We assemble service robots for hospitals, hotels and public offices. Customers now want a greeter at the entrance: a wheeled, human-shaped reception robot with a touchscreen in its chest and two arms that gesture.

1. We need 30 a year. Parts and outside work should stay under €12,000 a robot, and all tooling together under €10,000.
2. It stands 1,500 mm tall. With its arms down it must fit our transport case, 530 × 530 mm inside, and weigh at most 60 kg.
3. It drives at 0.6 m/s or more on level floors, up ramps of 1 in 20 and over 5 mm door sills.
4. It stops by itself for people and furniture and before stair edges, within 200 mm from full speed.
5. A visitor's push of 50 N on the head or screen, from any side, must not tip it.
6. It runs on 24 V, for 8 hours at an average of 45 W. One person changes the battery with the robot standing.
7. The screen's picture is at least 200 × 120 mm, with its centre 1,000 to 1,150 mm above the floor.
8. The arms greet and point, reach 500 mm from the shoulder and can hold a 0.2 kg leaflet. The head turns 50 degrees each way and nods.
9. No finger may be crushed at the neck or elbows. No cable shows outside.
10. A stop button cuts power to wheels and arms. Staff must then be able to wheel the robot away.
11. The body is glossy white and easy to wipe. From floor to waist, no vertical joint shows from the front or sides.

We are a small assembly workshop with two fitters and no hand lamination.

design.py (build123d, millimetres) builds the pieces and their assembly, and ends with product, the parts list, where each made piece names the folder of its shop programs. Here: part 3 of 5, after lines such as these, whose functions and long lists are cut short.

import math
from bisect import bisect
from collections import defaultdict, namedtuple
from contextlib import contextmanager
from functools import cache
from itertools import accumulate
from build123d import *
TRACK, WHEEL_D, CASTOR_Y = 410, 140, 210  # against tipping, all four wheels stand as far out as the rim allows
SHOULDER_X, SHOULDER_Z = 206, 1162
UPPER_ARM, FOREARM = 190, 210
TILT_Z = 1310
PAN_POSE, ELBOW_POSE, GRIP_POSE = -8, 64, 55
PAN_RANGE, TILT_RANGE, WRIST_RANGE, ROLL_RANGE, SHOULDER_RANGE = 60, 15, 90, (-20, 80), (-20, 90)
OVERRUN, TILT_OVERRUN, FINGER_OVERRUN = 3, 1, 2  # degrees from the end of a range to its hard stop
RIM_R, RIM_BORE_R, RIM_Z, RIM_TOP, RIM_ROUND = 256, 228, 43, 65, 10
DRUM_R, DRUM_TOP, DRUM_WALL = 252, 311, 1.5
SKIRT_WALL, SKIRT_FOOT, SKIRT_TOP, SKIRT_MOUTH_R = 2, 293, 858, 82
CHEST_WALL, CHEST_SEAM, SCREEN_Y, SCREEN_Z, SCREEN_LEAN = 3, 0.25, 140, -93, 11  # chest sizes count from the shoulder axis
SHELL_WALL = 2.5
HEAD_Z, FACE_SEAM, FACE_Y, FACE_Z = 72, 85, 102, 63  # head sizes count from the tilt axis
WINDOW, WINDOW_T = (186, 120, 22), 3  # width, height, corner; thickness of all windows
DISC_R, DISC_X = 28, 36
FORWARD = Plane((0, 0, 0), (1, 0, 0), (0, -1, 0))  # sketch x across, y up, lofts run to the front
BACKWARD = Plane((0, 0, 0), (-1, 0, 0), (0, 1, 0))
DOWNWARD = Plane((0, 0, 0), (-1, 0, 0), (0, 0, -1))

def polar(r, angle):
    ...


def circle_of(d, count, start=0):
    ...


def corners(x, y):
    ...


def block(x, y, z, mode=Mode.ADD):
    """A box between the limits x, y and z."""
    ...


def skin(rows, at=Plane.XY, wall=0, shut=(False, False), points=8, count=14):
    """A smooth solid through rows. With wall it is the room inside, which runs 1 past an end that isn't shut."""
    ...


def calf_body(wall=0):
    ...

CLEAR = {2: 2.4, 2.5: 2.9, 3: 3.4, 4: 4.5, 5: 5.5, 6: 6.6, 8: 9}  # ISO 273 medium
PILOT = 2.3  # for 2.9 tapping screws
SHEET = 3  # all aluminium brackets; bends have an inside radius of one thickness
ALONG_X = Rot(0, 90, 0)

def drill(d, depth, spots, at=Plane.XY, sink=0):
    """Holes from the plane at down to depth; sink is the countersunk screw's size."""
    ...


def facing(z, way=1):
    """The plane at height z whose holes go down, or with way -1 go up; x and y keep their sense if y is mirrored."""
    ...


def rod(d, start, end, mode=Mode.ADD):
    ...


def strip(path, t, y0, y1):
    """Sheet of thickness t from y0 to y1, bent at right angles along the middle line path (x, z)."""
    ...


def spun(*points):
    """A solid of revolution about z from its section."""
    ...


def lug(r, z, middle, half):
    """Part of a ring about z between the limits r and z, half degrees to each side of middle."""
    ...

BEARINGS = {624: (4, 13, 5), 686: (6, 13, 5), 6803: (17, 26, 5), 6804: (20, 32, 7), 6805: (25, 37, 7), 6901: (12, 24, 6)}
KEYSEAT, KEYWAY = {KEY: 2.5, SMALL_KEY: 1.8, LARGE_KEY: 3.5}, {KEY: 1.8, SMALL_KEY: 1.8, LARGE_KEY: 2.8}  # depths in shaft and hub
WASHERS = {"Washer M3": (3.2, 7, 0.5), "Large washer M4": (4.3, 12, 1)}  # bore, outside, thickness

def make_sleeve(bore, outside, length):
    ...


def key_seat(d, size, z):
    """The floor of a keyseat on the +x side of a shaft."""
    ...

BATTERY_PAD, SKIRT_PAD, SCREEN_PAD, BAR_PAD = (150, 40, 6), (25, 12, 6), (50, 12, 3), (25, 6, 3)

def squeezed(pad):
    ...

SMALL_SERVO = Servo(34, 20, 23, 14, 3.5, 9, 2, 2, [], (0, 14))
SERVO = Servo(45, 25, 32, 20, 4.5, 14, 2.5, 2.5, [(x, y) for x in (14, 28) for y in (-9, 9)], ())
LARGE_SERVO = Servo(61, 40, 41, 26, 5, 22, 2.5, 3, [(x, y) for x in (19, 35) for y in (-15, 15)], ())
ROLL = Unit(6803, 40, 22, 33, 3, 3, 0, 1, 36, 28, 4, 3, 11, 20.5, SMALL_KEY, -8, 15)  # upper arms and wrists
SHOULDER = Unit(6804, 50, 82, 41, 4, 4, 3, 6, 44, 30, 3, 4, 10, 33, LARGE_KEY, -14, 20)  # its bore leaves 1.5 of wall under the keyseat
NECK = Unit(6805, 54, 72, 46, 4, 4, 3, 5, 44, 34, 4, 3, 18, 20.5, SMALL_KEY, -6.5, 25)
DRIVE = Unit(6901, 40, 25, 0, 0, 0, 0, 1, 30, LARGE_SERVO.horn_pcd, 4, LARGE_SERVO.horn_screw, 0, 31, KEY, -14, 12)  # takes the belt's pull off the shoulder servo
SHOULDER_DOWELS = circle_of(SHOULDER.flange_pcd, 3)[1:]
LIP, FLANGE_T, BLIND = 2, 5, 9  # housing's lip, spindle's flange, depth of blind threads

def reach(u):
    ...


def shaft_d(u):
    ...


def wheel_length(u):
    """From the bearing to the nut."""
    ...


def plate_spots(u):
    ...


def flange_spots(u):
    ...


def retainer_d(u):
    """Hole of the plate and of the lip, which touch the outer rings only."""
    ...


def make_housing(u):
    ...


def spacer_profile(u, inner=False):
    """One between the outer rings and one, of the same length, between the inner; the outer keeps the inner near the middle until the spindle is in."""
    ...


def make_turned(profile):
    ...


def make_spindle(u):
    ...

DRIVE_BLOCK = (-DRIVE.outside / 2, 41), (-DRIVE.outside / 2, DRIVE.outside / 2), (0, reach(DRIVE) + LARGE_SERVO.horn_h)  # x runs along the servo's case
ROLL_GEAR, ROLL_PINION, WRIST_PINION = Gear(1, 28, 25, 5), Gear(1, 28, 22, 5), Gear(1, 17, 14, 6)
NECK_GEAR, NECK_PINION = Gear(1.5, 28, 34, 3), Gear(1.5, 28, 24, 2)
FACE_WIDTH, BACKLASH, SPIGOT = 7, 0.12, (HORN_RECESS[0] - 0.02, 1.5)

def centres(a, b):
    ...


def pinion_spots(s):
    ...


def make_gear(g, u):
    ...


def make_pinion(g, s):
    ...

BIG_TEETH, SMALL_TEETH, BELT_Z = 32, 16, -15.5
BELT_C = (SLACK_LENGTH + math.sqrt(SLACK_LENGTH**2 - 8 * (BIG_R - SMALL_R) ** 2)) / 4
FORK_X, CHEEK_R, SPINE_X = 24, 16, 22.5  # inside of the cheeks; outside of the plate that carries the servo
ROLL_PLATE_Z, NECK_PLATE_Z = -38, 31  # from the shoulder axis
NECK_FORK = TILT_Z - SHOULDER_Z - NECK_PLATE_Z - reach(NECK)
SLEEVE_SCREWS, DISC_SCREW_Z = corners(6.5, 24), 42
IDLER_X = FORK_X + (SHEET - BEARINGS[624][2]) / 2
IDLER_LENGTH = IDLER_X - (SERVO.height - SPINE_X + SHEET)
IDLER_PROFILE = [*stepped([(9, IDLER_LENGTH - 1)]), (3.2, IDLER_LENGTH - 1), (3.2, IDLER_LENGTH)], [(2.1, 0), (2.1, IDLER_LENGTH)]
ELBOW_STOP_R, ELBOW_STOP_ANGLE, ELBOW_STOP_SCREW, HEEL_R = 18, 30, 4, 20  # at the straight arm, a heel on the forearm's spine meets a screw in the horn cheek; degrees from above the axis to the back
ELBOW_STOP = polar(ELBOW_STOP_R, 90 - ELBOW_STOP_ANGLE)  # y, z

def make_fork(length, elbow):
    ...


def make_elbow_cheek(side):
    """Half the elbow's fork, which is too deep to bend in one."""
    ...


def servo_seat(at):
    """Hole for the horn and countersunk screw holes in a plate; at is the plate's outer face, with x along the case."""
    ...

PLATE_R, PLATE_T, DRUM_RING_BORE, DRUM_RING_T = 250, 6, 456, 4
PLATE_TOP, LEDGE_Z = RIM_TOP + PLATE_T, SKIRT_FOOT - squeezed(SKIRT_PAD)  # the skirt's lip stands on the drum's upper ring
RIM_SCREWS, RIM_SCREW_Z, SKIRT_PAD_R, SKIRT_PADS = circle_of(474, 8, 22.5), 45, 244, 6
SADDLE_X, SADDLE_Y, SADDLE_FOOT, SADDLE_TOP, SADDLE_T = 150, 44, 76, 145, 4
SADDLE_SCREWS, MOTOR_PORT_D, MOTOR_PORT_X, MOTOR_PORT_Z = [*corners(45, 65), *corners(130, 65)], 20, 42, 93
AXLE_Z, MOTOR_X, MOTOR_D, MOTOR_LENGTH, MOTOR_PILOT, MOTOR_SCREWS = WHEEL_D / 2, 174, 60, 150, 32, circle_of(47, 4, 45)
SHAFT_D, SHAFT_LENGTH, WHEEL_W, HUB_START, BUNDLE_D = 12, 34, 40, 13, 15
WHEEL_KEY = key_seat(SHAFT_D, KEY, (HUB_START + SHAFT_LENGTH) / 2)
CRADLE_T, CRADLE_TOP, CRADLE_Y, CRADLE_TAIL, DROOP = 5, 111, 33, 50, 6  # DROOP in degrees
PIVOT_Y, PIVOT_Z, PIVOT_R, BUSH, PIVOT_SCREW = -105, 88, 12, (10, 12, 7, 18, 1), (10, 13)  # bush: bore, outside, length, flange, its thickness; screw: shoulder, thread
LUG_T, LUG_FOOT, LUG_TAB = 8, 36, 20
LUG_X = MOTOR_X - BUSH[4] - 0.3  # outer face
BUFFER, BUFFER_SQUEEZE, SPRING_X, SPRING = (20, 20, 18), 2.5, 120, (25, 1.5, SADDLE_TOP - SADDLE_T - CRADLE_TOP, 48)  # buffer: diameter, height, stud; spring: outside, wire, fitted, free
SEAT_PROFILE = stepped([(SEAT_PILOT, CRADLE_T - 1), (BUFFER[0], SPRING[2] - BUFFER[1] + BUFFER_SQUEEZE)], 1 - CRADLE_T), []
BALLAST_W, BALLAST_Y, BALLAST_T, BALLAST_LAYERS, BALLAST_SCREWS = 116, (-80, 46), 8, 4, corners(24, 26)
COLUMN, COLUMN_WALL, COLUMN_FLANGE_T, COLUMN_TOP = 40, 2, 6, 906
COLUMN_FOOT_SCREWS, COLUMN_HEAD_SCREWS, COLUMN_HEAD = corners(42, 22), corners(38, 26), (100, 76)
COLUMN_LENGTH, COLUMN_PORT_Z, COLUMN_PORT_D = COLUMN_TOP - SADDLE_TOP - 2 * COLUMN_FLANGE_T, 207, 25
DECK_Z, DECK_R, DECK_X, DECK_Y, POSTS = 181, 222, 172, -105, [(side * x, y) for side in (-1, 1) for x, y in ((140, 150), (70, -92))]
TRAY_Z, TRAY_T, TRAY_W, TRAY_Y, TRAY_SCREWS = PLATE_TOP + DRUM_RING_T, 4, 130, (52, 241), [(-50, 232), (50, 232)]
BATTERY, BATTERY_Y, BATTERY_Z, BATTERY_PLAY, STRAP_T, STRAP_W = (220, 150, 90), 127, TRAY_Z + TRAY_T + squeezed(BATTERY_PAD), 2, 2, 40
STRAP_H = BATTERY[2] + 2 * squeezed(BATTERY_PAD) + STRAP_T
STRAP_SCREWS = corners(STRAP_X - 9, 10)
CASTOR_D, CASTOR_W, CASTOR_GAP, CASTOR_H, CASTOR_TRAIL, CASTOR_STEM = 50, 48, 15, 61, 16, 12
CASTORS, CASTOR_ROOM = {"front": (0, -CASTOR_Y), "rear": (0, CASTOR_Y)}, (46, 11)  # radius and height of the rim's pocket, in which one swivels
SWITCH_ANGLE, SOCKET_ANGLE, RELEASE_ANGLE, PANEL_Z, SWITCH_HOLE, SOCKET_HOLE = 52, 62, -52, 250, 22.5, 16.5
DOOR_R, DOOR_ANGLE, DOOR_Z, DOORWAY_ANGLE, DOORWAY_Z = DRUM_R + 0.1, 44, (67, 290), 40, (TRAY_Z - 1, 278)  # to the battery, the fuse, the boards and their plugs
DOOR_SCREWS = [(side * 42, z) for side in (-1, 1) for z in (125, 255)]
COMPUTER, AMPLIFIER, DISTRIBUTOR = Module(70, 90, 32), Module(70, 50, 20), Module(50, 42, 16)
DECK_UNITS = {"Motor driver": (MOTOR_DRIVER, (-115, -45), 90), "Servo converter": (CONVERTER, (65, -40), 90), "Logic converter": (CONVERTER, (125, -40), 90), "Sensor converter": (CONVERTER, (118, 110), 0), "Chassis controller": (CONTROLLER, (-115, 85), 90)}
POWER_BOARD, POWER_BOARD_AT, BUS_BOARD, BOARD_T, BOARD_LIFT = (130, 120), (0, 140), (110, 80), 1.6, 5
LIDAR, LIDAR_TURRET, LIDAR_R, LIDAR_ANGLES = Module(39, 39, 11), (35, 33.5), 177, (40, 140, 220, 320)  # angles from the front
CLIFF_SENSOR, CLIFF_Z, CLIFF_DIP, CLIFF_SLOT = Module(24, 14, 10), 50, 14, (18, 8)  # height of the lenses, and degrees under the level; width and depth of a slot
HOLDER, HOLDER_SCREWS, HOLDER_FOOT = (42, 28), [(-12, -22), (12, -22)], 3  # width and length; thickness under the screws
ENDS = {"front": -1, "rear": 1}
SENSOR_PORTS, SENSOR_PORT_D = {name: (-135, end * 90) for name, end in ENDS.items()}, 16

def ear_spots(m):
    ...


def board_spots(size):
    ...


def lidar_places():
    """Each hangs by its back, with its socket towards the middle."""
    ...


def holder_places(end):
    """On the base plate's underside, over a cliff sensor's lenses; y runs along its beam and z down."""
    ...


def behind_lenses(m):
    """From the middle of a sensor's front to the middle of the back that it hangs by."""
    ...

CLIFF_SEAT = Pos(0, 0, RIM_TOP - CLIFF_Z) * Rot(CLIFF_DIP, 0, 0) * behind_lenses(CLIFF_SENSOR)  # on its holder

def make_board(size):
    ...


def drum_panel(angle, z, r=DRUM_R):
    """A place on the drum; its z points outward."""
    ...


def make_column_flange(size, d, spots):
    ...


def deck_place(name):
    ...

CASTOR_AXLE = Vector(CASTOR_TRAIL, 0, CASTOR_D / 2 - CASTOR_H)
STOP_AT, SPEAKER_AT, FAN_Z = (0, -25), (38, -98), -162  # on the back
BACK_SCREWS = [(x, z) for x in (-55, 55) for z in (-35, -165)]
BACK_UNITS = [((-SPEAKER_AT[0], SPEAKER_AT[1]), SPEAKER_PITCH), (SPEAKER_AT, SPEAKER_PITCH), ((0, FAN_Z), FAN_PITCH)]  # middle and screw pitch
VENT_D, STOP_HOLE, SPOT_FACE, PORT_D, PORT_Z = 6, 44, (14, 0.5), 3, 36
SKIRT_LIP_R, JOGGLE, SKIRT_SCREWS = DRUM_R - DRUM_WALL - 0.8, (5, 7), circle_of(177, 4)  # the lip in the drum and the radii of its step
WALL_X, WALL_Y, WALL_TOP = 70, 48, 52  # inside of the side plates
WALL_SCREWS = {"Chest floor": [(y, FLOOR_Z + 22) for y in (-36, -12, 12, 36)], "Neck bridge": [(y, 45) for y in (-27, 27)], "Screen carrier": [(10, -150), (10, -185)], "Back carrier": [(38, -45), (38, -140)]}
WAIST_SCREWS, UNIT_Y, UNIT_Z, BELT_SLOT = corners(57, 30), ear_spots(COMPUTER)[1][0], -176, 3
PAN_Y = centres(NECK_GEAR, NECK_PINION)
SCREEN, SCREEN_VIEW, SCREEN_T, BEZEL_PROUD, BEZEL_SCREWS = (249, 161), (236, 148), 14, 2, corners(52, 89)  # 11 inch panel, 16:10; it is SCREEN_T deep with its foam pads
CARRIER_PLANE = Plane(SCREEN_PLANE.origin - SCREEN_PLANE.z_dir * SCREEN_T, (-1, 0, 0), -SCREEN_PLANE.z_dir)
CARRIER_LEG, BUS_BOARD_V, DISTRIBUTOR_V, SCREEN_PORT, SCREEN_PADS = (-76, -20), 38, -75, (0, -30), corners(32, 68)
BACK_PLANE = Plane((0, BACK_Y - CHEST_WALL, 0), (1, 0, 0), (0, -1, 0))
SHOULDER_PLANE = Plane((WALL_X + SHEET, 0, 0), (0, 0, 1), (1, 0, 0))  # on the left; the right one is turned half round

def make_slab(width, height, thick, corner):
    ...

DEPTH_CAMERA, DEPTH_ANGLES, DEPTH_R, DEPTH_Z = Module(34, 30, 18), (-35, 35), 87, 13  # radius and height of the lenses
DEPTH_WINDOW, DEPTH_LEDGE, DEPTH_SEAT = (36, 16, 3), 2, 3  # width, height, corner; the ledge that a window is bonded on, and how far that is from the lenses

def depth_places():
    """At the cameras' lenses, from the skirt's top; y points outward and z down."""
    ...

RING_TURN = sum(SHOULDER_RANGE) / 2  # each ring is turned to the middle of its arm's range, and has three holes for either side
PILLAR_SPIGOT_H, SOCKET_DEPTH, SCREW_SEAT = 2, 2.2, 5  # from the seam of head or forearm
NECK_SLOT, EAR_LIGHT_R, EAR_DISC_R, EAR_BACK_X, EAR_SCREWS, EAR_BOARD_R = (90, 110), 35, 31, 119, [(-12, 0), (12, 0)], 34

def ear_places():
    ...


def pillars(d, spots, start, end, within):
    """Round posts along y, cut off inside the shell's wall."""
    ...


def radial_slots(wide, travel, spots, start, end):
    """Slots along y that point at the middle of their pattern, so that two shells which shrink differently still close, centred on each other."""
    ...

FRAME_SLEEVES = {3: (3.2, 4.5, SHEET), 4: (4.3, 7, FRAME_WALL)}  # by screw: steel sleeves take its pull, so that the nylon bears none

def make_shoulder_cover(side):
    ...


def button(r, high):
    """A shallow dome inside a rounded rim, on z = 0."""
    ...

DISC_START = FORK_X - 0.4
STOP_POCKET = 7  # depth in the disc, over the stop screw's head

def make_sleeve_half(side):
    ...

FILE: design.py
def make_elbow_disc():
    """From its inner face outward; y points up the arm."""
    cheek = FORK_X + SHEET - DISC_START
    with BuildPart() as disc:
        add(button(DISC_R, DISC_X - DISC_START))
        block((-7, 7), (DISC_R - 6, DISC_SCREW_Z + 6), (cheek, cheek + 2.5))  # tab under the sleeve
        with BuildSketch():
            Circle(CHEEK_R + 0.3)
            Rectangle(2 * CHEEK_R + 0.6, 40, align=(Align.CENTER, Align.MIN))
        extrude(amount=cheek, mode=Mode.SUBTRACT)
        drill(2 * CHEEK_R - 6, cheek + 5.5, [(0, 0)], facing(0, -1))
        drill(WASHERS["Large washer M4"][1] + 1, STOP_POCKET, [ELBOW_STOP], facing(STOP_POCKET))
        drill(CLEAR[3], 10, [(0, DISC_SCREW_Z)], facing(10))
    return disc.part


# ---- Forearm, from the elbow axis; it hangs along -z

WRIST_PLATE = FOREARM - reach(ROLL)
WRIST_PLANE = Plane((0, 0, -WRIST_PLATE), (1, 0, 0), (0, 0, -1))
SERVO_X = SPINE_X - SHEET - SMALL_SERVO.width / 2
WRIST_SERVO_Y = math.sqrt(centres(ROLL_GEAR, WRIST_PINION) ** 2 - SERVO_X**2)
WRIST_SERVO_PLANE = Plane((SERVO_X, WRIST_SERVO_Y, wheel_length(ROLL) + WRIST_PINION.hub_length + SMALL_SERVO.horn_h - WRIST_PLATE), (0, -1, 0), (0, 0, -1))
GRIP_SERVO_PLANE = Plane((SERVO_X, 2.5, -108), (0, 0, 1), (0, -1, 0))
SPINE_PLANE = Plane((SPINE_X, 0, 0), (0, 0, -1), (-1, 0, 0))
CALF_SPLIT, LUGS, CALF_SCREWS = 1, [(-6, -55), (-6, -127)], [(-24, -62), (-21, -132), (29, -86)]  # y, z and x, z
CALF_SPIGOT, CALF_SOCKET, CALF_TRAVEL = 5.6, 5.9, 0.5  # diameter, width of its slot
ELBOW_CREASE = [(12, 34), (22, 20.6), (39, 20.6), (48, 42), (12, 42)]  # room for the upper arm at full bend: along, forward
SPINE_EDGE, SPINE_LIP, SPINE_LIP_H, COLLAR_Z = 12.5, (11, 135), 17, -195  # a lip along the spine, and a rib round the wrist's housing, carry side loads
ELBOW_BEND, CABLE_SLOT = 100, 45  # degrees
KNUCKLE_SLIT = (-1, 1), (-34, -26), (-20, -12)  # in the middle of the elbow's front
# A tendon spans each bent joint as a chord, and so takes 10.5 mm a finger joint and 7 a thumb joint: 31.4 for a finger, and 28.2 for the thumb's two falls.
SPOOL_R, THUMB_SPOOL_R, SPOOL_H, SPOOL_TURN = 7.5, 6.7, 11, 240  # degrees from open to shut
WRIST_LUG_R, WRIST_LUG_HALF, WRIST_LUG_H = (20.6, 24), 15, 9.5  # on the cuff; it meets a rib in the forearm's back


def small_servo_screws():
    """Where the wrist and grip servos are screwed to the spine."""
    return [at.from_local_coords((x, 0, -SMALL_SERVO.height / 2)) + (SPINE_X - SERVO_X, 0, 0) for at in (WRIST_SERVO_PLANE, GRIP_SERVO_PLANE) for x in SMALL_SERVO.side_holes]

def make_forearm_spine():
    """x runs to the wrist, y forward, and z = 0 is the face towards the horn"""
    m, neck, foot = SHEET / 2, SPINE_EDGE, Plane((WRIST_PLATE, 0, SPINE_X), (0, 0, -1), (1, 0, 0))
    heel = 180 + ELBOW_STOP_ANGLE + OVERRUN + math.degrees(math.asin(ELBOW_STOP_SCREW / 2 / ELBOW_STOP_R))
    with BuildPart() as spine:
        add(strip([(0, m), (WRIST_PLATE - m, m), (WRIST_PLATE - m, SPINE_X)], SHEET, -neck, neck))
        with BuildSketch():
            Circle(15)
            Polygon((0, SPINE_EDGE), (0, -15), (60, -15), (85, -22), (152, -25), (WRIST_PLATE - 2 * SHEET, -neck), (WRIST_PLATE - 2 * SHEET, neck), align=None)
            with BuildLine():
                CenterArc((0, 0), HEEL_R, heel, 270 - heel)
                Polyline((0, -HEEL_R), (25, -15), (0, 0), polar(HEEL_R, heel))
            make_face()
        extrude(amount=SHEET)
        lip = SPINE_EDGE + SHEET + m
        add(strip([(0, m), (lip, m), (lip, SPINE_LIP_H)], SHEET, -SPINE_LIP[1], -SPINE_LIP[0]), rotation=(0, 0, 90))
        with BuildSketch(foot):
            Circle(math.hypot(neck, SPINE_X - 2 * SHEET))
            with Locations((SPINE_X - 2 * SHEET, 0)):
                Rectangle(20, 60, align=(Align.MIN, Align.CENTER), mode=Mode.SUBTRACT)
        extrude(amount=-SHEET)
        servo_seat(facing(0, -1))
        drill(retainer_d(ROLL), SHEET, [(0, 0)], foot)
        drill(CLEAR[3], SHEET, plate_spots(ROLL), foot)
        drill(CLEAR[3], SHEET, [(-z, -y) for y, z in LUGS], facing(SHEET))
        drill(CLEAR[2], SHEET, [(-p.Z, -p.Y) for p in small_servo_screws()], facing(SHEET))
    return spine.part


def crease(inset):
    (s0, p0), (s1, p1), (s2, _), (s3, p3), _ = ELBOW_CREASE
    points = [(s0 - 1.2 * inset, p0), (s1 - 0.5 * inset, p1 - inset), (s2 + 0.7 * inset, p1 - inset), (s3 + 1.1 * inset, p3), (s0 - 1.2 * inset, p3)]
    return Solid.extrude(Face(Wire.make_polygon([(-50, -p, -s) for s, p in points])), (100, 0, 0))


@cache
def calf_shell():
    with BuildPart() as shell:
        add(calf_body() - crease(0))
        add(calf_body(SHELL_WALL) - crease(SHELL_WALL), mode=Mode.SUBTRACT)
        for side in (-1, 1):
            rod(2 * DISC_R + 2, (side * (SPINE_X + 0.5), 0, 0), (side * 60, 0, 0), Mode.SUBTRACT)
        with Locations(Rot(ELBOW_BEND, 0, 0)):
            for side in (-1, 1):
                block((side * (SPINE_X + 0.5), side * 60), (-CHEEK_R - 1, CHEEK_R + 1), (0, 50), Mode.SUBTRACT)  # room for the fork at full bend
        with Locations(Rot(CABLE_SLOT, 0, 0)):
            block((-20, -12), (-14, 14), (15, 40), Mode.SUBTRACT)  # under the upper arm
        block((SPINE_X - SPINE_LIP_H - 1, SPINE_X - 2), (-SPINE_EDGE - 2 * SHEET - 0.5, 0), (-50, -SPINE_LIP[0]), Mode.SUBTRACT)  # room for the spine's lip
        add((Pos(0, 0, COLLAR_Z) * make_sleeve(ROLL.outside + 0.6, 80, 3)) & calf_body(1))
    return shell.part


def make_forearm_front():
    with BuildPart() as shell:
        add(calf_shell())
        block((-50, 50), (-60, CALF_SPLIT), (-250, 40), Mode.INTERSECT)
        block(*KNUCKLE_SLIT, Mode.SUBTRACT)
        add(pillars(9, CALF_SCREWS, CALF_SPLIT, -40, calf_body(1)))
        for x, z in CALF_SCREWS:
            rod(CALF_SPIGOT, (x, 0, z), (x, CALF_SPLIT + PILLAR_SPIGOT_H, z))
        drill(PILOT, 11, [(-x, z) for x, z in CALF_SCREWS], BACKWARD.offset(CALF_SPLIT + PILLAR_SPIGOT_H))
    return shell.part


def make_forearm_back():
    with BuildPart() as shell:
        add(calf_shell())
        block((-50, 50), (CALF_SPLIT, 60), (-250, 40), Mode.INTERSECT)
        add(pillars(9.4, CALF_SCREWS, CALF_SPLIT, 60, calf_body(1)))
        for y, z in LUGS:
            block((SPINE_X, SPINE_X + 8), (y - 4, CALF_SPLIT + 2), (z - 4, z + 4))
            add(Solid.make_box(30, 14, 8, Plane((SPINE_X, CALF_SPLIT + 1, z - 4))) & calf_body(1))
        add(lug((WRIST_LUG_R[0], 32), (3 - FOREARM, WRIST_LUG_H - FOREARM), 90, 180 - WRIST_RANGE - OVERRUN - WRIST_LUG_HALF) & calf_body(1))
        drill(PILOT, 8, LUGS, Plane.YZ.offset(SPINE_X + 8))
        radial_slots(CALF_SOCKET, CALF_TRAVEL, CALF_SCREWS, CALF_SPLIT - 1, CALF_SPLIT + SOCKET_DEPTH)
        for d, y0, y1 in ((CLEAR[3], 0, SCREW_SEAT + 1), (6.2, SCREW_SEAT, 60)):
            for x, z in CALF_SCREWS:
                rod(d, (x, CALF_SPLIT + y0, z), (x, CALF_SPLIT + y1, z), Mode.SUBTRACT)
    return shell.part


def make_spool():
    """Winds all five tendons, the thumb's on a smaller step"""
    r, thumb, step = SPOOL_R - 0.3, THUMB_SPOOL_R - 0.3, SPOOL_H - 3.4
    with BuildPart() as spool:
        add(spun((0, 0), (9, 0), (9, 1.5), (r, 1.5), (r, step), (thumb, step), (thumb, SPOOL_H - 1.5), (9, SPOOL_H - 1.5), (9, SPOOL_H), (0, SPOOL_H)))
        drill(CLEAR[2], SPOOL_H, circle_of(SMALL_SERVO.horn_pcd, 2, 45), facing(SPOOL_H))
        for d, z in ((2.5, 4.5), (1.5, step + 0.95)):
            rod(d, (*polar(10, 135), z), (*polar(10, 315), z), Mode.SUBTRACT)  # the tendons are knotted behind it
    return spool.part


# ---- Right hand, from the wrist flange; the fingers hang along -z and close towards +x

CUFF_R, CUFF_H, SPIGOT_R, SPIGOT_H, PALM_SCREW_Z, PALM_SCREW_R = 26, 6, 19, 19, -13, 21.5
PALM = [(CUFF_H, 23, -24, 24, 2, 2, 0, 0), (18, 23, -28, 30, 2.2, 2.2, 0, 0), (38, 19, -31, 41, 2.8, 2.8, 4, 0), (60, 15, -31, 47, 3.6, 3.6, 8, 0), (80, 13, -31, 47, 4.5, 4.5, 8, 0)]
KNUCKLE_Z, FINGER_Y = -PALM[-1][0], [-21 + 19.5 * k for k in range(4)]
FINGER_R, FINGER_W, TONGUE, PLAY, FLEX, THUMB_FLEX, TENDON_X, PIN_D = 8.5, 18, 7, 0.4, 80, 57, 5.6, 2
LINKS = {"Long link": 36, "Short link": 29, "Middle link": 24, "Fingertip": 14, "Thumb tip": 14}  # pin to pin, or to the middle of the tip
FINGERS = {"index": "Long link", "middle": "Long link", "ring": "Long link", "little": "Short link"}
THUMB_PIN = (3, 0, -LINKS["Thumb tip"])  # the thumb's tendon turns round it and runs back to the palm: two joints take as much cord as a finger's three
THUMB_AT, THUMB_WAY, THUMB_CLOSES = Vector(12, -43, -52), Vector(0, -0.55, -0.85), Vector(0.95, 0.3, 0)
THENAR = [(FINGER_R + 0.7, 10.5, -11, 11, 2.6, 2.6, 0, 0), (20, 13.5, -14, 14, 2.3, 2.3, 0, 0), (34, 14, -15, 15, 2, 2, 0, 0), (43, 10, -11, 11, 2, 2, 0, 0)]
GROOVE_R = TENDON_X - 1
TOOTH_ANGLE, TOOTH_HALF = 74, 11  # a tooth in each fork runs in a notch of the next link, so that the return cord pulls the joint straight and no further; degrees from the palm's side
PIN_SEAT = PIN_D - 0.02  # reamed, for a press fit
KNUCKLE_PIN, CHANNEL = 75, 24  # lengths of the pin, and of the tendon channels in the palm
PALM_SEAM, PALM_SEAM_Z = 0.7, -61  # width and depth of the lines that set off the finger roots


def thumb_plane(side=1):
    flip = lambda v: Vector(side * v.X, v.Y, v.Z)
    way = flip(THUMB_WAY).normalized()
    return Plane(flip(THUMB_AT), flip(THUMB_CLOSES) - way * way.dot(flip(THUMB_CLOSES)), -way)


def relief(z, way, y0, y1):
    """Room for the neighbouring link, from straight to fully bent; it lies on the way side of the pin at z."""
    r, bent = FINGER_R + PLAY, FLEX + 2
    touch, along = Vector(polar(r, -bent)), Vector(polar(20, 90 - bent))
    with BuildSketch() as room:
        Circle(r)
        Polygon((-r, -4.5), (0, -4.5), touch, touch + along, (22, 14), (-r, 14), align=None)  # it blunts the edge on the back
    return Solid.extrude(Plane((0, y0, z), (1, 0, 0), (0, -way, 0)) * room.face(), (0, y1 - y0, 0))


def about_pin(r, middle, half):
    """Part of a ring about a link's pin, from the radius r outward, and wider than the tongue."""
    return Rot(90, 0, 0) * lug((r, FINGER_R + 2), (-TONGUE, TONGUE), middle, half)


def fork_slot(y, z):
    """Room for the next link's tongue, less the tooth that stops it."""
    return relief(z, -1, y - TONGUE / 2 - 0.3, y + TONGUE / 2 + 0.3) - Pos(0, y, z) * about_pin(GROOVE_R + PLAY, TOOTH_ANGLE, TOOTH_HALF)


def tendon_ways(y, z0, z1):
    for x in (-TENDON_X, TENDON_X):
        rod(1.8, (x, y, z0), (x, y, z1), Mode.SUBTRACT)


def make_link(name):
    length, tip, w = LINKS[name], name.endswith("tip"), FINGER_W / 2
    with BuildPart() as link:
        with BuildSketch(Plane.XZ), Locations((0, -length / 2)):
            SlotCenterToCenter(length, 2 * FINGER_R, rotation=90)
        extrude(amount=w, both=True)
        fillet(link.faces().filter_by(Axis.Y).edges(), 6 if tip else 4)
        for side in (-1, 1):
            add(relief(0, 1, side * TONGUE / 2, side * (w + 1)), mode=Mode.SUBTRACT)
        add(about_pin(GROOVE_R, TOOTH_ANGLE - FLEX / 2, TOOTH_HALF + FLEX / 2 + FINGER_OVERRUN), mode=Mode.SUBTRACT)  # notch for the tooth
        add(Rot(90, 0, 0) * spun((GROOVE_R, -0.9), (FINGER_R + PLAY, -0.9), (FINGER_R + PLAY, 0.9), (GROOVE_R, 0.9)), mode=Mode.SUBTRACT)  # groove of tendon and return cord
        rod(PIN_D + 0.3, (0, -w, 0), (0, w, 0), Mode.SUBTRACT)
        tendon_ways(0, 0, -length)
        if name == "Thumb tip":
            block((-FINGER_R, TENDON_X + 0.6), (-2, 2), (-length - 3, 4 - length), Mode.SUBTRACT)
            rod(PIN_SEAT, Vector(THUMB_PIN) - (0, w, 0), Vector(THUMB_PIN) + (0, w, 0), Mode.SUBTRACT)
        elif tip:
            rod(4, (-FINGER_R, 0, -length), (TENDON_X + 1, 0, -length), Mode.SUBTRACT)  # for the knots, by which the cords are set
        else:
            add(fork_slot(0, -length), mode=Mode.SUBTRACT)
            rod(PIN_SEAT, (0, -w, -length), (0, w, -length), Mode.SUBTRACT)
    return link.part


def knuckle_bar(y0, y1, slots):
    """Cheeks for the first links, about a pin along y at the origin."""
    with BuildPart() as bar:
        with BuildSketch(Plane.XZ.offset(-y1)), Locations((0, 6)):
            SlotCenterToCenter(12, 2 * FINGER_R, rotation=90)
        extrude(amount=y1 - y0)
        fillet(bar.faces().filter_by(Axis.Y).edges(), 3)
        for y in slots:
            add(fork_slot(y, 0), mode=Mode.SUBTRACT)
        rod(PIN_SEAT, (0, y0, 0), (0, y1, 0), Mode.SUBTRACT)
        if len(slots) > 1:
            rod(PIN_D + 0.3, (0, slots[0], 0), (0, slots[-1], 0), Mode.SUBTRACT)  # only the outer cheeks grip the pin
    return bar.part


@cache
def make_right_palm():
    along, thumb, w = DOWNWARD, thumb_plane(), FINGER_W / 2
    hollow = [(SPIGOT_H - 1, 15, -18, 18, 2.2, 2.2, 0, 0), (38, 15, -27, 37, 2.8, 2.8, 4, 0), (58, 11, -28, 43, 3.6, 3.6, 8, 0)]
    with BuildPart() as palm:
        add(skin(PALM, along, points=6, count=9))
        with BuildPart(mode=Mode.SUBTRACT):
            block((-30, 30), (-50, 60), (PALM_SEAM_Z, PALM_SEAM_Z + PALM_SEAM))
            for y0, y1 in zip(FINGER_Y, FINGER_Y[1:]):
                block((0, 30), ((y0 + y1 - PALM_SEAM) / 2, (y0 + y1 + PALM_SEAM) / 2), (KNUCKLE_Z + 5, PALM_SEAM_Z))
            add(skin(PALM, along, PALM_SEAM, points=6, count=9), mode=Mode.SUBTRACT)
        block((-FINGER_R - 0.7, 30), (-50, 60), (KNUCKLE_Z - 1, KNUCKLE_Z + FINGER_R + 0.7), Mode.SUBTRACT)
        add(skin(THENAR, thumb, points=4, count=7))
        add(Pos(0, 0, KNUCKLE_Z) * knuckle_bar(FINGER_Y[0] - w, FINGER_Y[-1] + w, FINGER_Y))
        add(thumb * knuckle_bar(-w, w, [0]))
        add(skin(hollow, along, points=6, count=5), mode=Mode.SUBTRACT)
        drill(2 * SPIGOT_R + 0.4, SPIGOT_H + 0.3, [(0, 0)])
        for y in FINGER_Y:
            tendon_ways(y, KNUCKLE_Z + 5, KNUCKLE_Z + CHANNEL)
        for x in (-TENDON_X, TENDON_X):
            rod(1.8, thumb.from_local_coords((x, 0, 5)), thumb.from_local_coords((x, 0, CHANNEL)), Mode.SUBTRACT)
        with Locations(thumb), Locations((0, 0, CHANNEL + 2)):
            Box(16, 8, 10, mode=Mode.SUBTRACT)
        rod(13, thumb.from_local_coords((0, 0, CHANNEL + 2)), (0, -10, -30), Mode.SUBTRACT)  # way of the thumb's tendon
        for turn in (0, 90):
            rod(CLEAR[3], (0, 0, PALM_SCREW_Z), (*polar(40, turn), PALM_SCREW_Z), Mode.SUBTRACT)
            rod(6.2, (*polar(PALM_SCREW_R, turn), PALM_SCREW_Z), (*polar(40, turn), PALM_SCREW_Z), Mode.SUBTRACT)
    return palm.part


def make_left_palm():
    return mirror(make_right_palm(), Plane.YZ)


def make_cuff():
    with BuildPart() as cuff:
        add(spun((ROLL.bore / 2, 0), (ROLL.flange / 2 + 0.2, 0), (ROLL.flange / 2 + 0.2, 2), (CUFF_R, 2), (CUFF_R, 1.5 - CUFF_H), (CUFF_R - 1.5, -CUFF_H), (SPIGOT_R, -CUFF_H), (SPIGOT_R, 1 - SPIGOT_H), (SPIGOT_R - 1, -SPIGOT_H),
                 (9, -SPIGOT_H), (ROLL.bore / 2, -8)))
        add(lug(WRIST_LUG_R, (1, WRIST_LUG_H), -90, WRIST_LUG_HALF))
        drill(CLEAR[3], 6, flange_spots(ROLL))
        drill(6.2, SPIGOT_H - 5, flange_spots(ROLL), facing(-5))
        for turn in (0, 90, 180):
            rod(PILOT, (*polar(10, turn), PALM_SCREW_Z), (*polar(20, turn), PALM_SCREW_Z), Mode.SUBTRACT)
    return cuff.part


# ---- Pieces that are sizes of the shapes above


def make_wheel_spring():
    return make_sleeve(SPRING[0] - 2 * SPRING[1], SPRING[0], SPRING[2])


def make_spring_seat():
    return make_turned(SEAT_PROFILE)


def make_column_foot():
    return make_column_flange((110, 70), CLEAR[8], COLUMN_FOOT_SCREWS)


def make_column_head():
    return make_column_flange(COLUMN_HEAD, 6, COLUMN_HEAD_SCREWS)


def make_power_board():
    return make_board(POWER_BOARD)


def make_shoulder_housing():
    return make_housing(SHOULDER)


def make_shoulder_spacer():
    return make_turned(spacer_profile(SHOULDER))


def make_shoulder_inner_spacer():
    return make_turned(spacer_profile(SHOULDER, True))


def make_shoulder_spindle():
    return make_spindle(SHOULDER)


def make_drive_spacer():
    return make_turned(spacer_profile(DRIVE))


def make_drive_inner_spacer():
    return make_turned(spacer_profile(DRIVE, True))


def make_drive_spindle():
    return make_spindle(DRIVE)


def make_neck_housing():
    return make_housing(NECK)


def make_neck_spacer():
    return make_turned(spacer_profile(NECK))


def make_neck_inner_spacer():
    return make_turned(spacer_profile(NECK, True))


def make_neck_spindle():
    return make_spindle(NECK)


def make_neck_gear():
    return make_gear(NECK_GEAR, NECK)


def make_neck_pinion():
    return make_pinion(NECK_PINION, SERVO)


def make_bus_board():
    return make_board(BUS_BOARD)


def make_roll_housing():
    return make_housing(ROLL)


def make_roll_spacer():
    return make_turned(spacer_profile(ROLL))


def make_roll_inner_spacer():
    return make_turned(spacer_profile(ROLL, True))


def make_roll_gear():
    return make_gear(ROLL_GEAR, ROLL)


def make_roll_spindle():
    return make_spindle(ROLL)


def make_elbow_horn_cheek():
    return make_elbow_cheek(1)


def make_elbow_bearing_cheek():
    return make_elbow_cheek(-1)


def make_wrist_pinion():
    return make_pinion(WRIST_PINION, SMALL_SERVO)


def make_idler_sleeve():
    return make_turned(IDLER_PROFILE)


def make_long_link():
    return make_link("Long link")


def make_middle_link():
    return make_link("Middle link")


def make_fingertip():
    return make_link("Fingertip")


def make_short_link():
    return make_link("Short link")


def make_thumb_tip():
    return make_link("Thumb tip")


def make_upper_arm_shell_a():
    return make_sleeve_half(1)


def make_upper_arm_shell_b():
    return make_sleeve_half(-1)


def make_roll_pinion():
    return make_pinion(ROLL_PINION, SERVO)


def make_shoulder_cover_a():
    return make_shoulder_cover(1)


def make_shoulder_cover_b():
    return make_shoulder_cover(-1)


def make_neck_yoke():
    return make_fork(NECK_FORK, False)


def make_waist_window():
    return make_slab(*DEPTH_WINDOW[:2], WINDOW_T, DEPTH_WINDOW[2])


def make_face_window():
    return make_slab(*WINDOW[:2], WINDOW_T, WINDOW[2])


# ---- Where each copy stands, on which body, and in what order it goes in

places, bodies = defaultdict(list), defaultdict(list, base=[])
joins, joints, couples, drives, springs, tools, order, bench = [], [], [], [], [], [], [], []
bench.append(order)
SIDES = {"right": -1, "left": 1}
CHEST = Pos(0, 0, SHOULDER_Z)
HEAD = Pos(0, 0, TILT_Z) * Rot(0, 0, PAN_POSE)
FLIP = Rot(180, 0, 0)
SMALL_STALL, NECK_STALL, ARM_STALL, SHOULDER_STALL = 1, 2.9, 5.9, 6  # N m at the servos' horns
MESH, BELT_MESH = 0.93, 0.95  # what a gear pair and a toothed belt pass on
OPEN = -SPOOL_TURN * GRIP_POSE / FLEX


def point(frame, *p):
    return [round(v, 4) for v in (frame * Pos(*p)).position]


def way(frame, *v):
    return [round(c, 6) for c in ((frame * Pos(*v)).position - frame.position).normalized()]


def copy(piece, body, at):
    places[piece].append(at)
    bodies[body].append(f"{piece}-{len(places[piece])}")
    return bodies[body][-1]


def step(names, come, travel=40, **more):
    bench[-1].append({"put": list(names), **({"from": list(come), "travel": travel} if bench[-1] and come else {}), **more})
    return names


def fit(piece, body, at, come=(0, 0, 1), travel=40):
    """One copy in a step of its own; it comes from a direction of its own frame."""
    return step([copy(piece, body, at)], way(at, *come), travel)[0]


def fasten(screw, body, at, spots=((0, 0),), sunk=0):
    """Screws whose heads bear on the plane z = 0 of at. Those in metal threads take medium threadlocker."""
    return step([copy(screw, body, at * Pos(*p)) for p in spots], way(at, 0, 0, 1), float(screw.rpartition("x")[2]) + sunk + 1)


@contextmanager
def built_aside(name, come, travel, **more):
    bench.append([])
    yield
    order.append({"group": name, "steps": bench.pop()})
    step(["@" + name], come, travel, **more)


def hinge(name, on, moves, frame, axis, limits=None, pose=0, **more):
    joints.append({"name": name, "type": "hinge", "on": on, "moves": moves, "at": point(frame), "axis": way(frame, *axis), **({"range": [v - pose for v in limits]} if limits else {}), **more})


def drive(joint, by, stall, speed):
    """A bus servo holds a third of its stall torque for good. The servos keep to their ranges, short of the hard stops, and the computer keeps the arms off the body."""
    drives.append({"joint": joint, "by": by, "rated": round(stall / 3, 2), "peak": round(stall, 2), "speed": speed})


def servo(kind, body, horn_body, at, horn_at, come=(0, 0, -1)):
    return step([copy(f"{kind} servo", body, at), copy(f"{kind} servo horn", horn_body, horn_at)], way(at, *come), 30)


def bearing(number, fixed, turning, at, come, travel):
    return step([copy(f"Bearing {number} outer ring", fixed, at), copy(f"Bearing {number} inner ring", turning, at)], way(at, *come), travel)


def load_bearings(name, u, fixed, turning, at):
    """Two bearings and their spacers slide into the housing's bore."""
    wide = BEARINGS[u.bearing][2]
    bearing(u.bearing, fixed, turning, at * Pos(0, 0, u.length - LIP - wide), (0, 0, -1), u.length)
    for piece, body in (("spacer", fixed), ("inner spacer", turning)):
        fit(f"{name} {piece}", body, at * Pos(0, 0, wide), (0, 0, -1), u.length)
    bearing(u.bearing, fixed, turning, at, (0, 0, -1), wide + 2)


def washers(washer, body, at, spots, travel=10):
    """Gives the plane that the screws' heads bear on."""
    step([copy(washer, body, at * Pos(*p)) for p in spots], way(at, 0, 0, 1), travel)
    return at * Pos(0, 0, WASHERS[washer][2])


def sleeves(d, body, at, spots, travel=10):
    """Steel sleeves in the holes of a nylon wall, whose face is z = 0 of at."""
    step([copy(f"Screw sleeve M{d}", body, at * Pos(*p, -FRAME_SLEEVES[d][2])) for p in spots], way(at, 0, 0, 1), travel)
    return at


def bearing_unit(name, label, u, fixed, turning, at, frame=None):
    """Housing, bearings and spacers, screwed to their plate. In a nylon frame the housing is bonded with epoxy too, and its screws have sleeves and washers."""
    with built_aside(f"{label} bearings", way(at, 0, 0, 1), 15):
        housing = fit(f"{name} housing", fixed, at)
        load_bearings(name, u, fixed, turning, at)
    heads, spots = at * Pos(0, 0, -SHEET) * FLIP, plate_spots(u)
    if frame:
        joins.append([housing, frame, "glue"])
        heads = washers("Washer M3", fixed, sleeves(3, fixed, heads, spots), spots)
    fasten("Screw M3x10" if u == ROLL else "Button screw M4x10", fixed, heads, spots)


def keyed(piece, body, shaft, u):
    """Key, gear or pulley, and the self-locking nut that clamps the spindle's stack. Gives the gear or pulley."""
    key = copy("Key {}x{}x{}".format(*u.key), body, shaft * key_seat(shaft_d(u), u.key, u.key_z))
    step([key], None, path=[[round((KEYSEAT[u.key] + 0.5) * c, 4) for c in way(shaft, 1, 0, 0)], [round(u.tail * c, 4) for c in way(shaft, 0, 0, -1)]])
    wheel = fit(piece, body, shaft, (0, 0, -1), u.tail + 2)
    fit(f"Shaft nut M{u.thread}", body, shaft * Pos(0, 0, -wheel_length(u)) * FLIP, travel=10)
    return wheel


def screw_pinion(piece, screw, body, horn, g, s):
    pinion = fit(piece, body, horn * Pos(0, 0, s.horn_h))
    fasten(f"Countersunk screw {screw}", body, horn * Pos(0, 0, s.horn_h + g.hub_length + FACE_WIDTH), pinion_spots(s))
    return pinion


def pinion_place(servo_at, gear_at, gear, pinion):
    """The horn's place, turned so that its pinion meshes with the gear."""
    seen = servo_at.inverse() * gear_at
    towards, tooth = math.degrees(math.atan2(seen.position.Y, seen.position.X)), way(seen, 1, 0, 0)
    off = math.degrees(math.atan2(tooth[1], tooth[0])) - towards - 180
    return servo_at * Rot(0, 0, (towards + (180 - off * gear.teeth) / pinion.teeth) % (360 / pinion.teeth))


def gearing(joint, fixed, horn_at, axis_frame, axis, pair, ratio, **more):
    joints.append({"name": f"{joint} servo", "type": "hinge", "on": fixed, "moves": f"{joint} pinion", "at": point(horn_at), "axis": way(axis_frame, *axis)})
    couples.append({"follows": f"{joint} servo", "drive": joint, "ratio": round(ratio, 4), "between": pair, **more})


def close_fork(fork, fixed, turning, at):
    """Countersunk screws centre one cheek on the horn. Bearing and sleeve go in on their screw through the other cheek, where the ring is bonded; at is the fork's axis."""
    fasten("Countersunk screw M2.5x6", fixed, at * Pos(FORK_X + SHEET, 0, 0) * ALONG_X, circle_of(SERVO.horn_pcd, 4, 45))
    idler = at * Pos(-IDLER_X, 0, 0) * Rot(0, -90, 0)
    with built_aside(f"{turning} idler", way(idler, 0, 0, 1), 24):
        fit("Screw M4x20", turning, idler * Pos(0, 0, BEARINGS[624][2]))
        joins.append([bearing(624, fixed, turning, idler, (0, 0, -1), 22)[0], fork, "glue"])
        fit("Idler sleeve", turning, idler * Pos(0, 0, -IDLER_LENGTH), (0, 0, -1), 18)


def seat_servo(kind, body, horn_body, at, horn_at):
    pair = servo(kind, body, horn_body, at, horn_at)
    fasten("Countersunk screw M2.5x8", body, at * Pos(0, 0, SHEET), SERVO.front_holes)
    return pair


def castor(name, at):
    """The wheels trail to the back."""
    at = at * Rot(0, 0, 90)
    axles = [at * Pos(CASTOR_AXLE) * Rot(side * 90, 0, 0) for side in (-1, 1)]
    hinge(f"{name} swivel", "base", f"{name} hood", at, (0, 0, 1))
    for k, axle in enumerate(axles, 1):
        hinge(f"{name} wheel {k}", f"{name} hood", f"{name} wheel {k}", axle, (0, 0, 1))
    step([copy("Castor stem", "base", at), copy("Castor hood", f"{name} hood", at), *(copy("Castor wheel", f"{name} wheel {k}", axle) for k, axle in enumerate(axles, 1))], (0, 0, -1), 20)


def board(piece, at, size):
    spots = board_spots(size)
    step([copy("Board spacer", "base", at * Pos(*p)) for p in spots], way(at, 0, 0, 1), 10)
    fit(piece, "base", at * Pos(0, 0, BOARD_LIFT))
    fasten("Screw M3x10", "base", at * Pos(0, 0, BOARD_LIFT + BOARD_T), spots)


def module(piece, m, at):
    fit(piece, "base", at)
    fasten("Screw M3x6", "base", at * Pos(0, 0, 3), ear_spots(m))


def panel_unit(piece, nut, at, thick):
    fit(piece, "base", at, travel=50)
    fit(nut, "base", at * Pos(0, 0, -thick) * FLIP, travel=46)


def stick(piece, body, frames, on):
    """Self-adhesive pads, which lie on z = 0 of their frames."""
    joins.extend([fit(piece, body, at, travel=10), on, "glue"] for at in frames)


def clinch(frames, into):
    joins.extend([fit("Clinch nut M4", "base", at, travel=10), into, "press"] for at in frames)


def padded(piece, body, at, pad, spots, travel=40):
    """A unit that is laid into its pocket from behind, with foam on its back; at is the face that will press on the foam."""
    back = at * Pos(0, 0, -squeezed(SCREEN_PAD))
    stick(pad, body, [back * Pos(*p) for p in spots], fit(piece, body, back * FLIP, (0, 0, -1), travel))


def motor_place(side):
    return Plane((side * MOTOR_X, 0, AXLE_Z), (0, 0, 1), (side, 0, 0)).location


SWITCH, SOCKET, RELEASE = (drum_panel(angle, PANEL_Z) for angle in (SWITCH_ANGLE, SOCKET_ANGLE, RELEASE_ANGLE))
BATTERY_PLACE, WAIST = Pos(0, BATTERY_Y, BATTERY_Z), Pos(0, 0, SKIRT_TOP)


def build_cradle(base_plate):
    """The sprung drive axle."""
    up, across = (0, 0, 1), lambda side, x: Plane((side * x, PIVOT_Y, PIVOT_Z), (0, side, 0), (side, 0, 0)).location
    for side in SIDES.values():
        joins.append([fit("Pivot lug", "base", across(side, LUG_X - LUG_T), (0, 1, 0)), base_plate, "weld"])  # MIG, on a bar through both
    with built_aside("drive axle", up, 120):
        cradle = fit("Cradle", "cradle", Pos(0, 0, CRADLE_TOP) * FLIP)
        for side in SIDES.values():
            joins.append([fit("Spring seat", "cradle", Pos(side * SPRING_X, 0, CRADLE_TOP)), cradle, "weld"])  # MIG, from below
            joins.append([fit("Pivot bush", "cradle", across(side, MOTOR_X) * FLIP, travel=10), cradle, "press"])
        for name, side in SIDES.items():
            at, wheel = motor_place(side), f"{name} wheel"
            pair = step([copy("Gearmotor", "cradle", at), copy("Gearmotor shaft", wheel, at)], None, path=[[-side * 4, 0, 0], [0, 0, -80]])
            fasten("Hexagon bolt M5x12", "cradle", at * Pos(0, 0, CRADLE_T), MOTOR_SCREWS)
            fit("Key 4x4x16", wheel, at * WHEEL_KEY, travel=10)
            fit("Drive wheel", wheel, at)
            fit("Large washer M5", wheel, at * Pos(0, 0, SHAFT_LENGTH), travel=10)
            fasten("Hexagon bolt M5x10", wheel, at * Pos(0, 0, SHAFT_LENGTH + 1.2))
            hinge(wheel, "cradle", wheel, Pos(side * TRACK / 2, 0, AXLE_Z), (1, 0, 0))
            drives.append({"joint": wheel, "by": pair, "rated": 4.5, "peak": 9, "speed": 532, "brake": True})  # the controller's limit, 0.65 m/s
    for side in SIDES.values():
        fit("Shoulder screw", "base", across(side, LUG_X + PIVOT_SCREW[0]), travel=25)
    hinge("suspension", "base", "cradle", Pos(0, PIVOT_Y, PIVOT_Z), (-1, 0, 0), (0, DROOP))
    for side in SIDES.values():
        x = side * SPRING_X
        springs.append({"copy": fit("Wheel spring", "base", Pos(x, 0, CRADLE_TOP)), "from": ["base", [x, 0, SADDLE_TOP - SADDLE_T]], "to": ["cradle", [x, 0, CRADLE_TOP]]})

def build_base():
    plate, up, down = Pos(0, 0, PLATE_TOP), (0, 0, 1), (0, 0, -1)
    base_plate = fit("Base plate", "base", Pos(0, 0, RIM_TOP))
    for spot in CASTORS.values():
        joins.append([fit("Castor boss", "base", Pos(*spot, CASTOR_H), down), base_plate, "weld"])  # MIG, from below
    build_cradle(base_plate)
    for at in lidar_places():
        fit("Lidar", "base", at)
        fasten("Screw M3x8", "base", at * Pos(0, 0, 3), ear_spots(LIDAR))
    for name, end in ENDS.items():
        for k, at in enumerate(holder_places(end), 1):
            with built_aside(f"{name} cliff sensor {k}", down, 30):
                fit("Cliff holder", "base", at)
                fit("Cliff sensor", "base", at * CLIFF_SEAT)
                fasten("Tapping screw 2.9x9.5", "base", at * CLIFF_SEAT * Pos(0, 0, 3), ear_spots(CLIFF_SENSOR))
            fasten("Screw M3x8", "base", washers("Washer M3", "base", at * Pos(0, 0, HOLDER_FOOT), HOLDER_SCREWS), HOLDER_SCREWS)
    step([copy("Plate grommet", "base", plate * Pos(*p)) for p in SENSOR_PORTS.values()], up, 12)

    with built_aside("saddle", up, 90):
        fit("Saddle", "base", Plane((0, 0, SADDLE_TOP), (0, 1, 0), down).location)
        with built_aside("column", up, 30):
            foot = fit("Column foot", "base", Pos(0, 0, SADDLE_TOP))
            tube = fit("Column", "base", Pos(0, 0, SADDLE_TOP + COLUMN_FLANGE_T))
            joins.extend([[foot, tube, "weld"], [fit("Column head", "base", Pos(0, 0, COLUMN_TOP - COLUMN_FLANGE_T)), tube, "weld"]])  # MIG
        fasten("Screw M8x20", "base", Pos(0, 0, SADDLE_TOP + COLUMN_FLANGE_T), COLUMN_FOOT_SCREWS)
        under = Pos(0, 0, SADDLE_TOP - SADDLE_T)
        step([copy("Lock nut M8", "base", under * Pos(*p) * FLIP) for p in COLUMN_FOOT_SCREWS], down, 12)
        step([copy("Buffer", "base", under * Pos(side * SPRING_X, 0, 0) * FLIP) for side in SIDES.values()], down, 20)
        for side in SIDES.values():
            fit("Saddle grommet", "base", FORWARD.offset(SADDLE_Y).location * Pos(side * MOTOR_PORT_X, MOTOR_PORT_Z, 0), travel=12)
        fit("Column grommet", "base", BACKWARD.offset(COLUMN / 2).location * Pos(0, COLUMN_PORT_Z, 0), travel=12)
    fasten("Screw M5x10", "base", plate * Pos(0, 0, SADDLE_T), SADDLE_SCREWS)

    step([copy("Deck post", "base", plate * Pos(*p)) for p in POSTS], up, 12)
    for k in range(BALLAST_LAYERS):
        step([copy("Ballast plate", "base", Pos(side * SPRING_X, 0, SADDLE_TOP + k * BALLAST_T)) for side in SIDES.values()], up, 50)
    for side in SIDES.values():
        fasten("Button screw M4x40", "base", Pos(side * SPRING_X, 0, SADDLE_TOP + BALLAST_LAYERS * BALLAST_T), BALLAST_SCREWS)
    deck = Pos(0, 0, DECK_Z + SHEET)
    with built_aside("deck", None, None, path=[[0, 0, 5], [0, 200, 0]]):
        fit("Deck", "base", Pos(0, 0, DECK_Z))
        for name, (m, _, _) in DECK_UNITS.items():
            module(name, m, deck * deck_place(name))
        board("Power board", deck * Pos(*POWER_BOARD_AT), POWER_BOARD)
    fasten("Screw M5x10", "base", deck, POSTS)

    with built_aside("drum", up, 860):
        drum = fit("Drum", "base", Pos(0, 0, RIM_TOP))
        rings = [fit("Drum ring", "base", Pos(0, 0, z), come) for z, come in ((PLATE_TOP, down), (LEDGE_Z - DRUM_RING_T, up))]
        joins.extend([ring, drum, "weld"] for ring in rings)  # TIG stitches, from inside
        clinch([drum_panel(angle, z, DRUM_R - DRUM_WALL - 0.03) * FLIP for angle, z in DOOR_SCREWS], drum)
        panel_unit("Main switch", "Panel nut M22", SWITCH, DRUM_WALL + 0.35)
        panel_unit("Release switch", "Panel nut M22", RELEASE, DRUM_WALL + 0.35)
        panel_unit("Charge socket", "Panel nut M16", SOCKET, DRUM_WALL + 0.2)
        stick("Skirt pad", "base", [Rot(0, 0, 90 + 360 * k / SKIRT_PADS) * Pos(0, SKIRT_PAD_R, LEDGE_Z) for k in range(SKIRT_PADS)], rings[1])
    rim = fit("Rim", "base", Pos(0, 0, RIM_Z), down, 70)
    fasten("Screw M4x30", "base", Pos(0, 0, RIM_SCREW_Z) * FLIP, RIM_SCREWS)
    joins.append([step([copy("Safety edge", "base", Location())], None, in_place="wound")[0], rim, "glue"])
    for name, spot in CASTORS.items():
        castor(f"{name} castor", Pos(*spot, CASTOR_H))
    tray = Pos(0, BATTERY_Y, TRAY_Z + TRAY_T)
    with built_aside("battery", (0, 1, 0), 210):
        stick("Battery pad", "base", [tray], fit("Battery tray", "base", Pos(0, 0, TRAY_Z)))
        fit("Battery", "base", BATTERY_PLACE)
        with built_aside("battery strap", up, 100):
            strap = tray * Pos(0, 0, STRAP_H) * FLIP
            stick("Battery pad", "base", [strap * Pos(0, 0, STRAP_T)], fit("Battery strap", "base", strap))
        fasten("Screw M4x6", "base", tray * Pos(0, 0, STRAP_T), STRAP_SCREWS)
    fasten("Screw M5x12", "base", Pos(0, 0, TRAY_Z + TRAY_T), TRAY_SCREWS)
    with built_aside("skirt", up, 640):
        fit("Skirt", "base", Location())
        with built_aside("waist", up, 40):
            waist = fit("Waist", "base", WAIST)
            for lenses in depth_places():
                joins.append([fit("Waist window", "base", WAIST * lenses * BACKWARD.offset(DEPTH_SEAT).location, travel=10), waist, "glue"])
                at = WAIST * lenses * behind_lenses(DEPTH_CAMERA)
                step([copy("Depth camera", "base", at)], None, path=[[round(14 * c, 4) for c in way(at, 0, -1, 0)], [0, 0, -40]])
                fasten("Tapping screw 2.9x9.5", "base", at * Pos(0, 0, 3), ear_spots(DEPTH_CAMERA))
        fasten("Tapping screw 2.9x9.5", "base", Pos(0, 0, SKIRT_TOP - SKIRT_WALL) * FLIP, SKIRT_SCREWS)
    floor = Pos(0, 0, COLUMN_TOP)
    fit("Chest floor", "base", floor)
    fasten("Screw M6x10", "base", floor * Pos(0, 0, SHEET), COLUMN_HEAD_SCREWS)
    fasten("Tapping screw 2.9x9.5", "base", floor * Pos(0, 0, SHEET), WAIST_SCREWS)
    fit("Floor grommet", "base", floor * Pos(0, 0, SHEET), travel=12)
    fit("Cable tie", "base", floor * Pos(0, 0, SHEET + 2), travel=12)  # the column's cables hang by it
    fit("Door", "base", Pos(0, 0, DOOR_Z[0]) * Rot(0, 0, DOOR_ANGLE), (*polar(1, 90 - DOOR_ANGLE), 0), 80)
    for angle, z in DOOR_SCREWS:
        fasten("Button screw M4x6", "base", drum_panel(angle, z, DOOR_R + DRUM_WALL))


def half_turn(side):
    return Rot(0, 0, 90 - 90 * side)


def wall_screws(piece, screw, x):
    for side in SIDES.values():
        fasten(screw, "base", CHEST * Plane((side * x, 0, 0), (0, side, 0), (side, 0, 0)).location, [(side * y, z) for y, z in WALL_SCREWS[piece]])


def drive_place(side):
    return CHEST * half_turn(side) * SHOULDER_PLANE.location * Pos(-BELT_C, 0, 0) * Rot(0, 0, 180)


def shoulder_servo_place(side):
    return drive_place(side) * Pos(0, 0, DRIVE_BLOCK[2][1]) * FLIP


def unit_place(side):
    return CHEST * Plane((side * WALL_X, 0, UNIT_Z), (0, 1, 0), (-side, 0, 0)).location


PAN_SERVO = CHEST * Pos(0, PAN_Y, NECK_PLATE_Z) * FLIP
CARRIER = CHEST * CARRIER_PLANE.location
BUS_BOARD_PLACE, DISTRIBUTOR_PLACE = (CARRIER * Pos(0, v, SHEET) for v in (BUS_BOARD_V, DISTRIBUTOR_V))
BACK = CHEST * BACK_PLANE.location


def build_chest():
    for name, side in SIDES.items():
        at, joint, s = CHEST * half_turn(side) * SHOULDER_PLANE.location, f"{name} shoulder", LARGE_SERVO
        shaft, lay, servo_at, driver = at * Rot(0, 0, -90), drive_place(side), shoulder_servo_place(side), f"{joint} pinion"
        with built_aside(f"{joint} drive", (side, 0, 0), 60):
            fit("Side plate", "base", at * Pos(0, 0, -SHEET))
            bearing_unit("Shoulder", joint, SHOULDER, "base", joint, at)
            fit("Shoulder ring", "base", at * Pos(0, 0, SHOULDER.length) * Rot(0, 0, -side * RING_TURN))
            fasten("Button screw M3x10", "base", at * Pos(0, 0, SHOULDER.length + 3), circle_of(SHOULDER.pcd, SHOULDER.cover_screws))
            with built_aside(f"{joint} spindle", (side, 0, 0), 130):
                spindle = fit("Shoulder spindle", joint, shaft)
                joins.extend([fit("Dowel", joint, shaft * Pos(*p, reach(SHOULDER) - FLANGE_T), travel=10), spindle, "press"] for p in SHOULDER_DOWELS)
            large = keyed("Large pulley", joint, shaft, SHOULDER)
            with built_aside(f"{joint} drive block", (side, 0, 0), 40):
                fit("Drive block", "base", lay)
                load_bearings("Drive", DRIVE, "base", driver, lay)
                with built_aside(f"{joint} servo", (side, 0, 0), 70):
                    pair = servo("Shoulder", "base", driver, servo_at, servo_at)
                    fit("Drive spindle", driver, lay, (0, 0, -1), 10)
                    fasten("Countersunk screw M2.5x8", driver, lay * Pos(0, 0, reach(DRIVE) - FLANGE_T) * FLIP, flange_spots(DRIVE))
            fasten("Screw M3x45", "base", washers("Washer M3", "base", lay * Pos(0, 0, -SHEET) * FLIP, s.front_holes), s.front_holes)
            small = keyed("Small pulley", driver, lay, DRIVE)
            # The belt is endless: the small pulley is pushed on inside its loop, and the drive block is slid down to tension it
            belt = step([copy("Belt", "base", at * Pos(0, 0, BELT_Z) * Rot(0, 0, 180))], None, in_place="wound")[0]
            module(*(("Computer", COMPUTER) if side < 0 else ("Amplifier", AMPLIFIER)), unit_place(side))
        hinge(joint, "base", joint, CHEST * Pos(side * SHOULDER_X, 0, 0), (-1, 0, 0), SHOULDER_RANGE)
        gearing(joint, "base", servo_at, CHEST, (-1, 0, 0), [small, large], BIG_TEETH / SMALL_TEETH, belt=belt)
        drive(joint, pair, SHOULDER_STALL * BIG_TEETH / SMALL_TEETH * BELT_MESH, 45)
    wall_screws("Chest floor", "Screw M3x6", WALL_X + SHEET)

    at = CHEST * Pos(0, 0, NECK_PLATE_Z)
    shaft = at * Rot(0, 0, PAN_POSE - 90)
    horn = pinion_place(PAN_SERVO, shaft, NECK_GEAR, NECK_PINION)
    with built_aside("neck drive", (0, 0, 1), 60):
        fit("Neck bridge", "base", at * Pos(0, 0, -SHEET))
        bearing_unit("Neck", "neck", NECK, "base", "neck", at)
        pair = seat_servo("Neck", "base", "head pan pinion", PAN_SERVO, horn)
        with built_aside("neck collar", (0, 0, 1), 50):
            joins.append([fit("Neck collar", "base", CHEST), fit("Neck gaiter", "base", CHEST, (0, 0, -1), 15), "glue"])
        fasten("Button screw M3x10", "base", at * Pos(0, 0, NECK.length + 3), circle_of(NECK.pcd, NECK.cover_screws))
        fit("Neck spindle", "neck", shaft, travel=110)
        gear = keyed("Neck gear", "neck", shaft, NECK)
        pinion = screw_pinion("Neck pinion", "M2.5x12", "head pan pinion", horn, NECK_PINION, SERVO)
    wall_screws("Neck bridge", "Screw M3x6", WALL_X + SHEET)
    hinge("head pan", "base", "neck", at, (0, 0, 1), (-PAN_RANGE, PAN_RANGE), PAN_POSE)
    gearing("head pan", "base", horn, at, (0, 0, 1), [pinion, gear], -1)
    drive("head pan", pair, NECK_STALL * MESH, 60)

    with built_aside("chest front", (0, -1, 0), 130):
        shell = fit("Chest front", "base", CHEST)
        joins.append([fit("Bezel", "base", CHEST, tuple(CARRIER_PLANE.z_dir), 170), shell, "glue"])
        padded("Touchscreen", "base", CARRIER, "Screen pad", SCREEN_PADS, 170)
        fit("Screen carrier", "base", CARRIER, travel=170)
        fasten("Tapping screw 2.9x9.5", "base", CARRIER * Pos(0, 0, SHEET), BEZEL_SCREWS)
        board("Bus board", BUS_BOARD_PLACE, BUS_BOARD)
        module("Distributor", DISTRIBUTOR, DISTRIBUTOR_PLACE)
    wall_screws("Screen carrier", "Screw M3x6", WALL_X + 2 * SHEET)
    with built_aside("back carrier", (0, 1, 0), 60):
        clinch([BACK * Pos(*p, SHEET) for p in BACK_SCREWS], fit("Back carrier", "base", BACK))
        for piece, thick, (spot, pitch) in zip(("Speaker", "Speaker", "Fan"), (3, 3, 10), BACK_UNITS):
            fit(piece, "base", BACK * Pos(*spot, SHEET))
            fasten("Screw M3x6" if thick == 3 else "Screw M3x14", "base", BACK * Pos(*spot, SHEET + thick), corners(pitch / 2, pitch / 2)[::2])
        panel_unit("Stop button", "Panel nut M22", BACK * Pos(*STOP_AT) * FLIP, SHEET)
    wall_screws("Back carrier", "Screw M3x6", WALL_X + 2 * SHEET)
    fit("Chest back", "base", CHEST, (0, 1, 0), 160)
    fasten("Button screw M4x8", "base", BACK * Pos(0, 0, SPOT_FACE[1] - CHEST_WALL) * Rot(0, 180, 0), BACK_SCREWS)


TILT_SERVO = HEAD * Plane((SPINE_X - SHEET, 0, 0), (0, 0, 1), (1, 0, 0)).location
EARS = [HEAD * at * Pos(0, 0, EAR_BACK_X) for at in ear_places()]
FACE_BACK = HEAD * BACKWARD.offset(-FACE_SEAM).location * Pos(0, FACE_Z, 0)
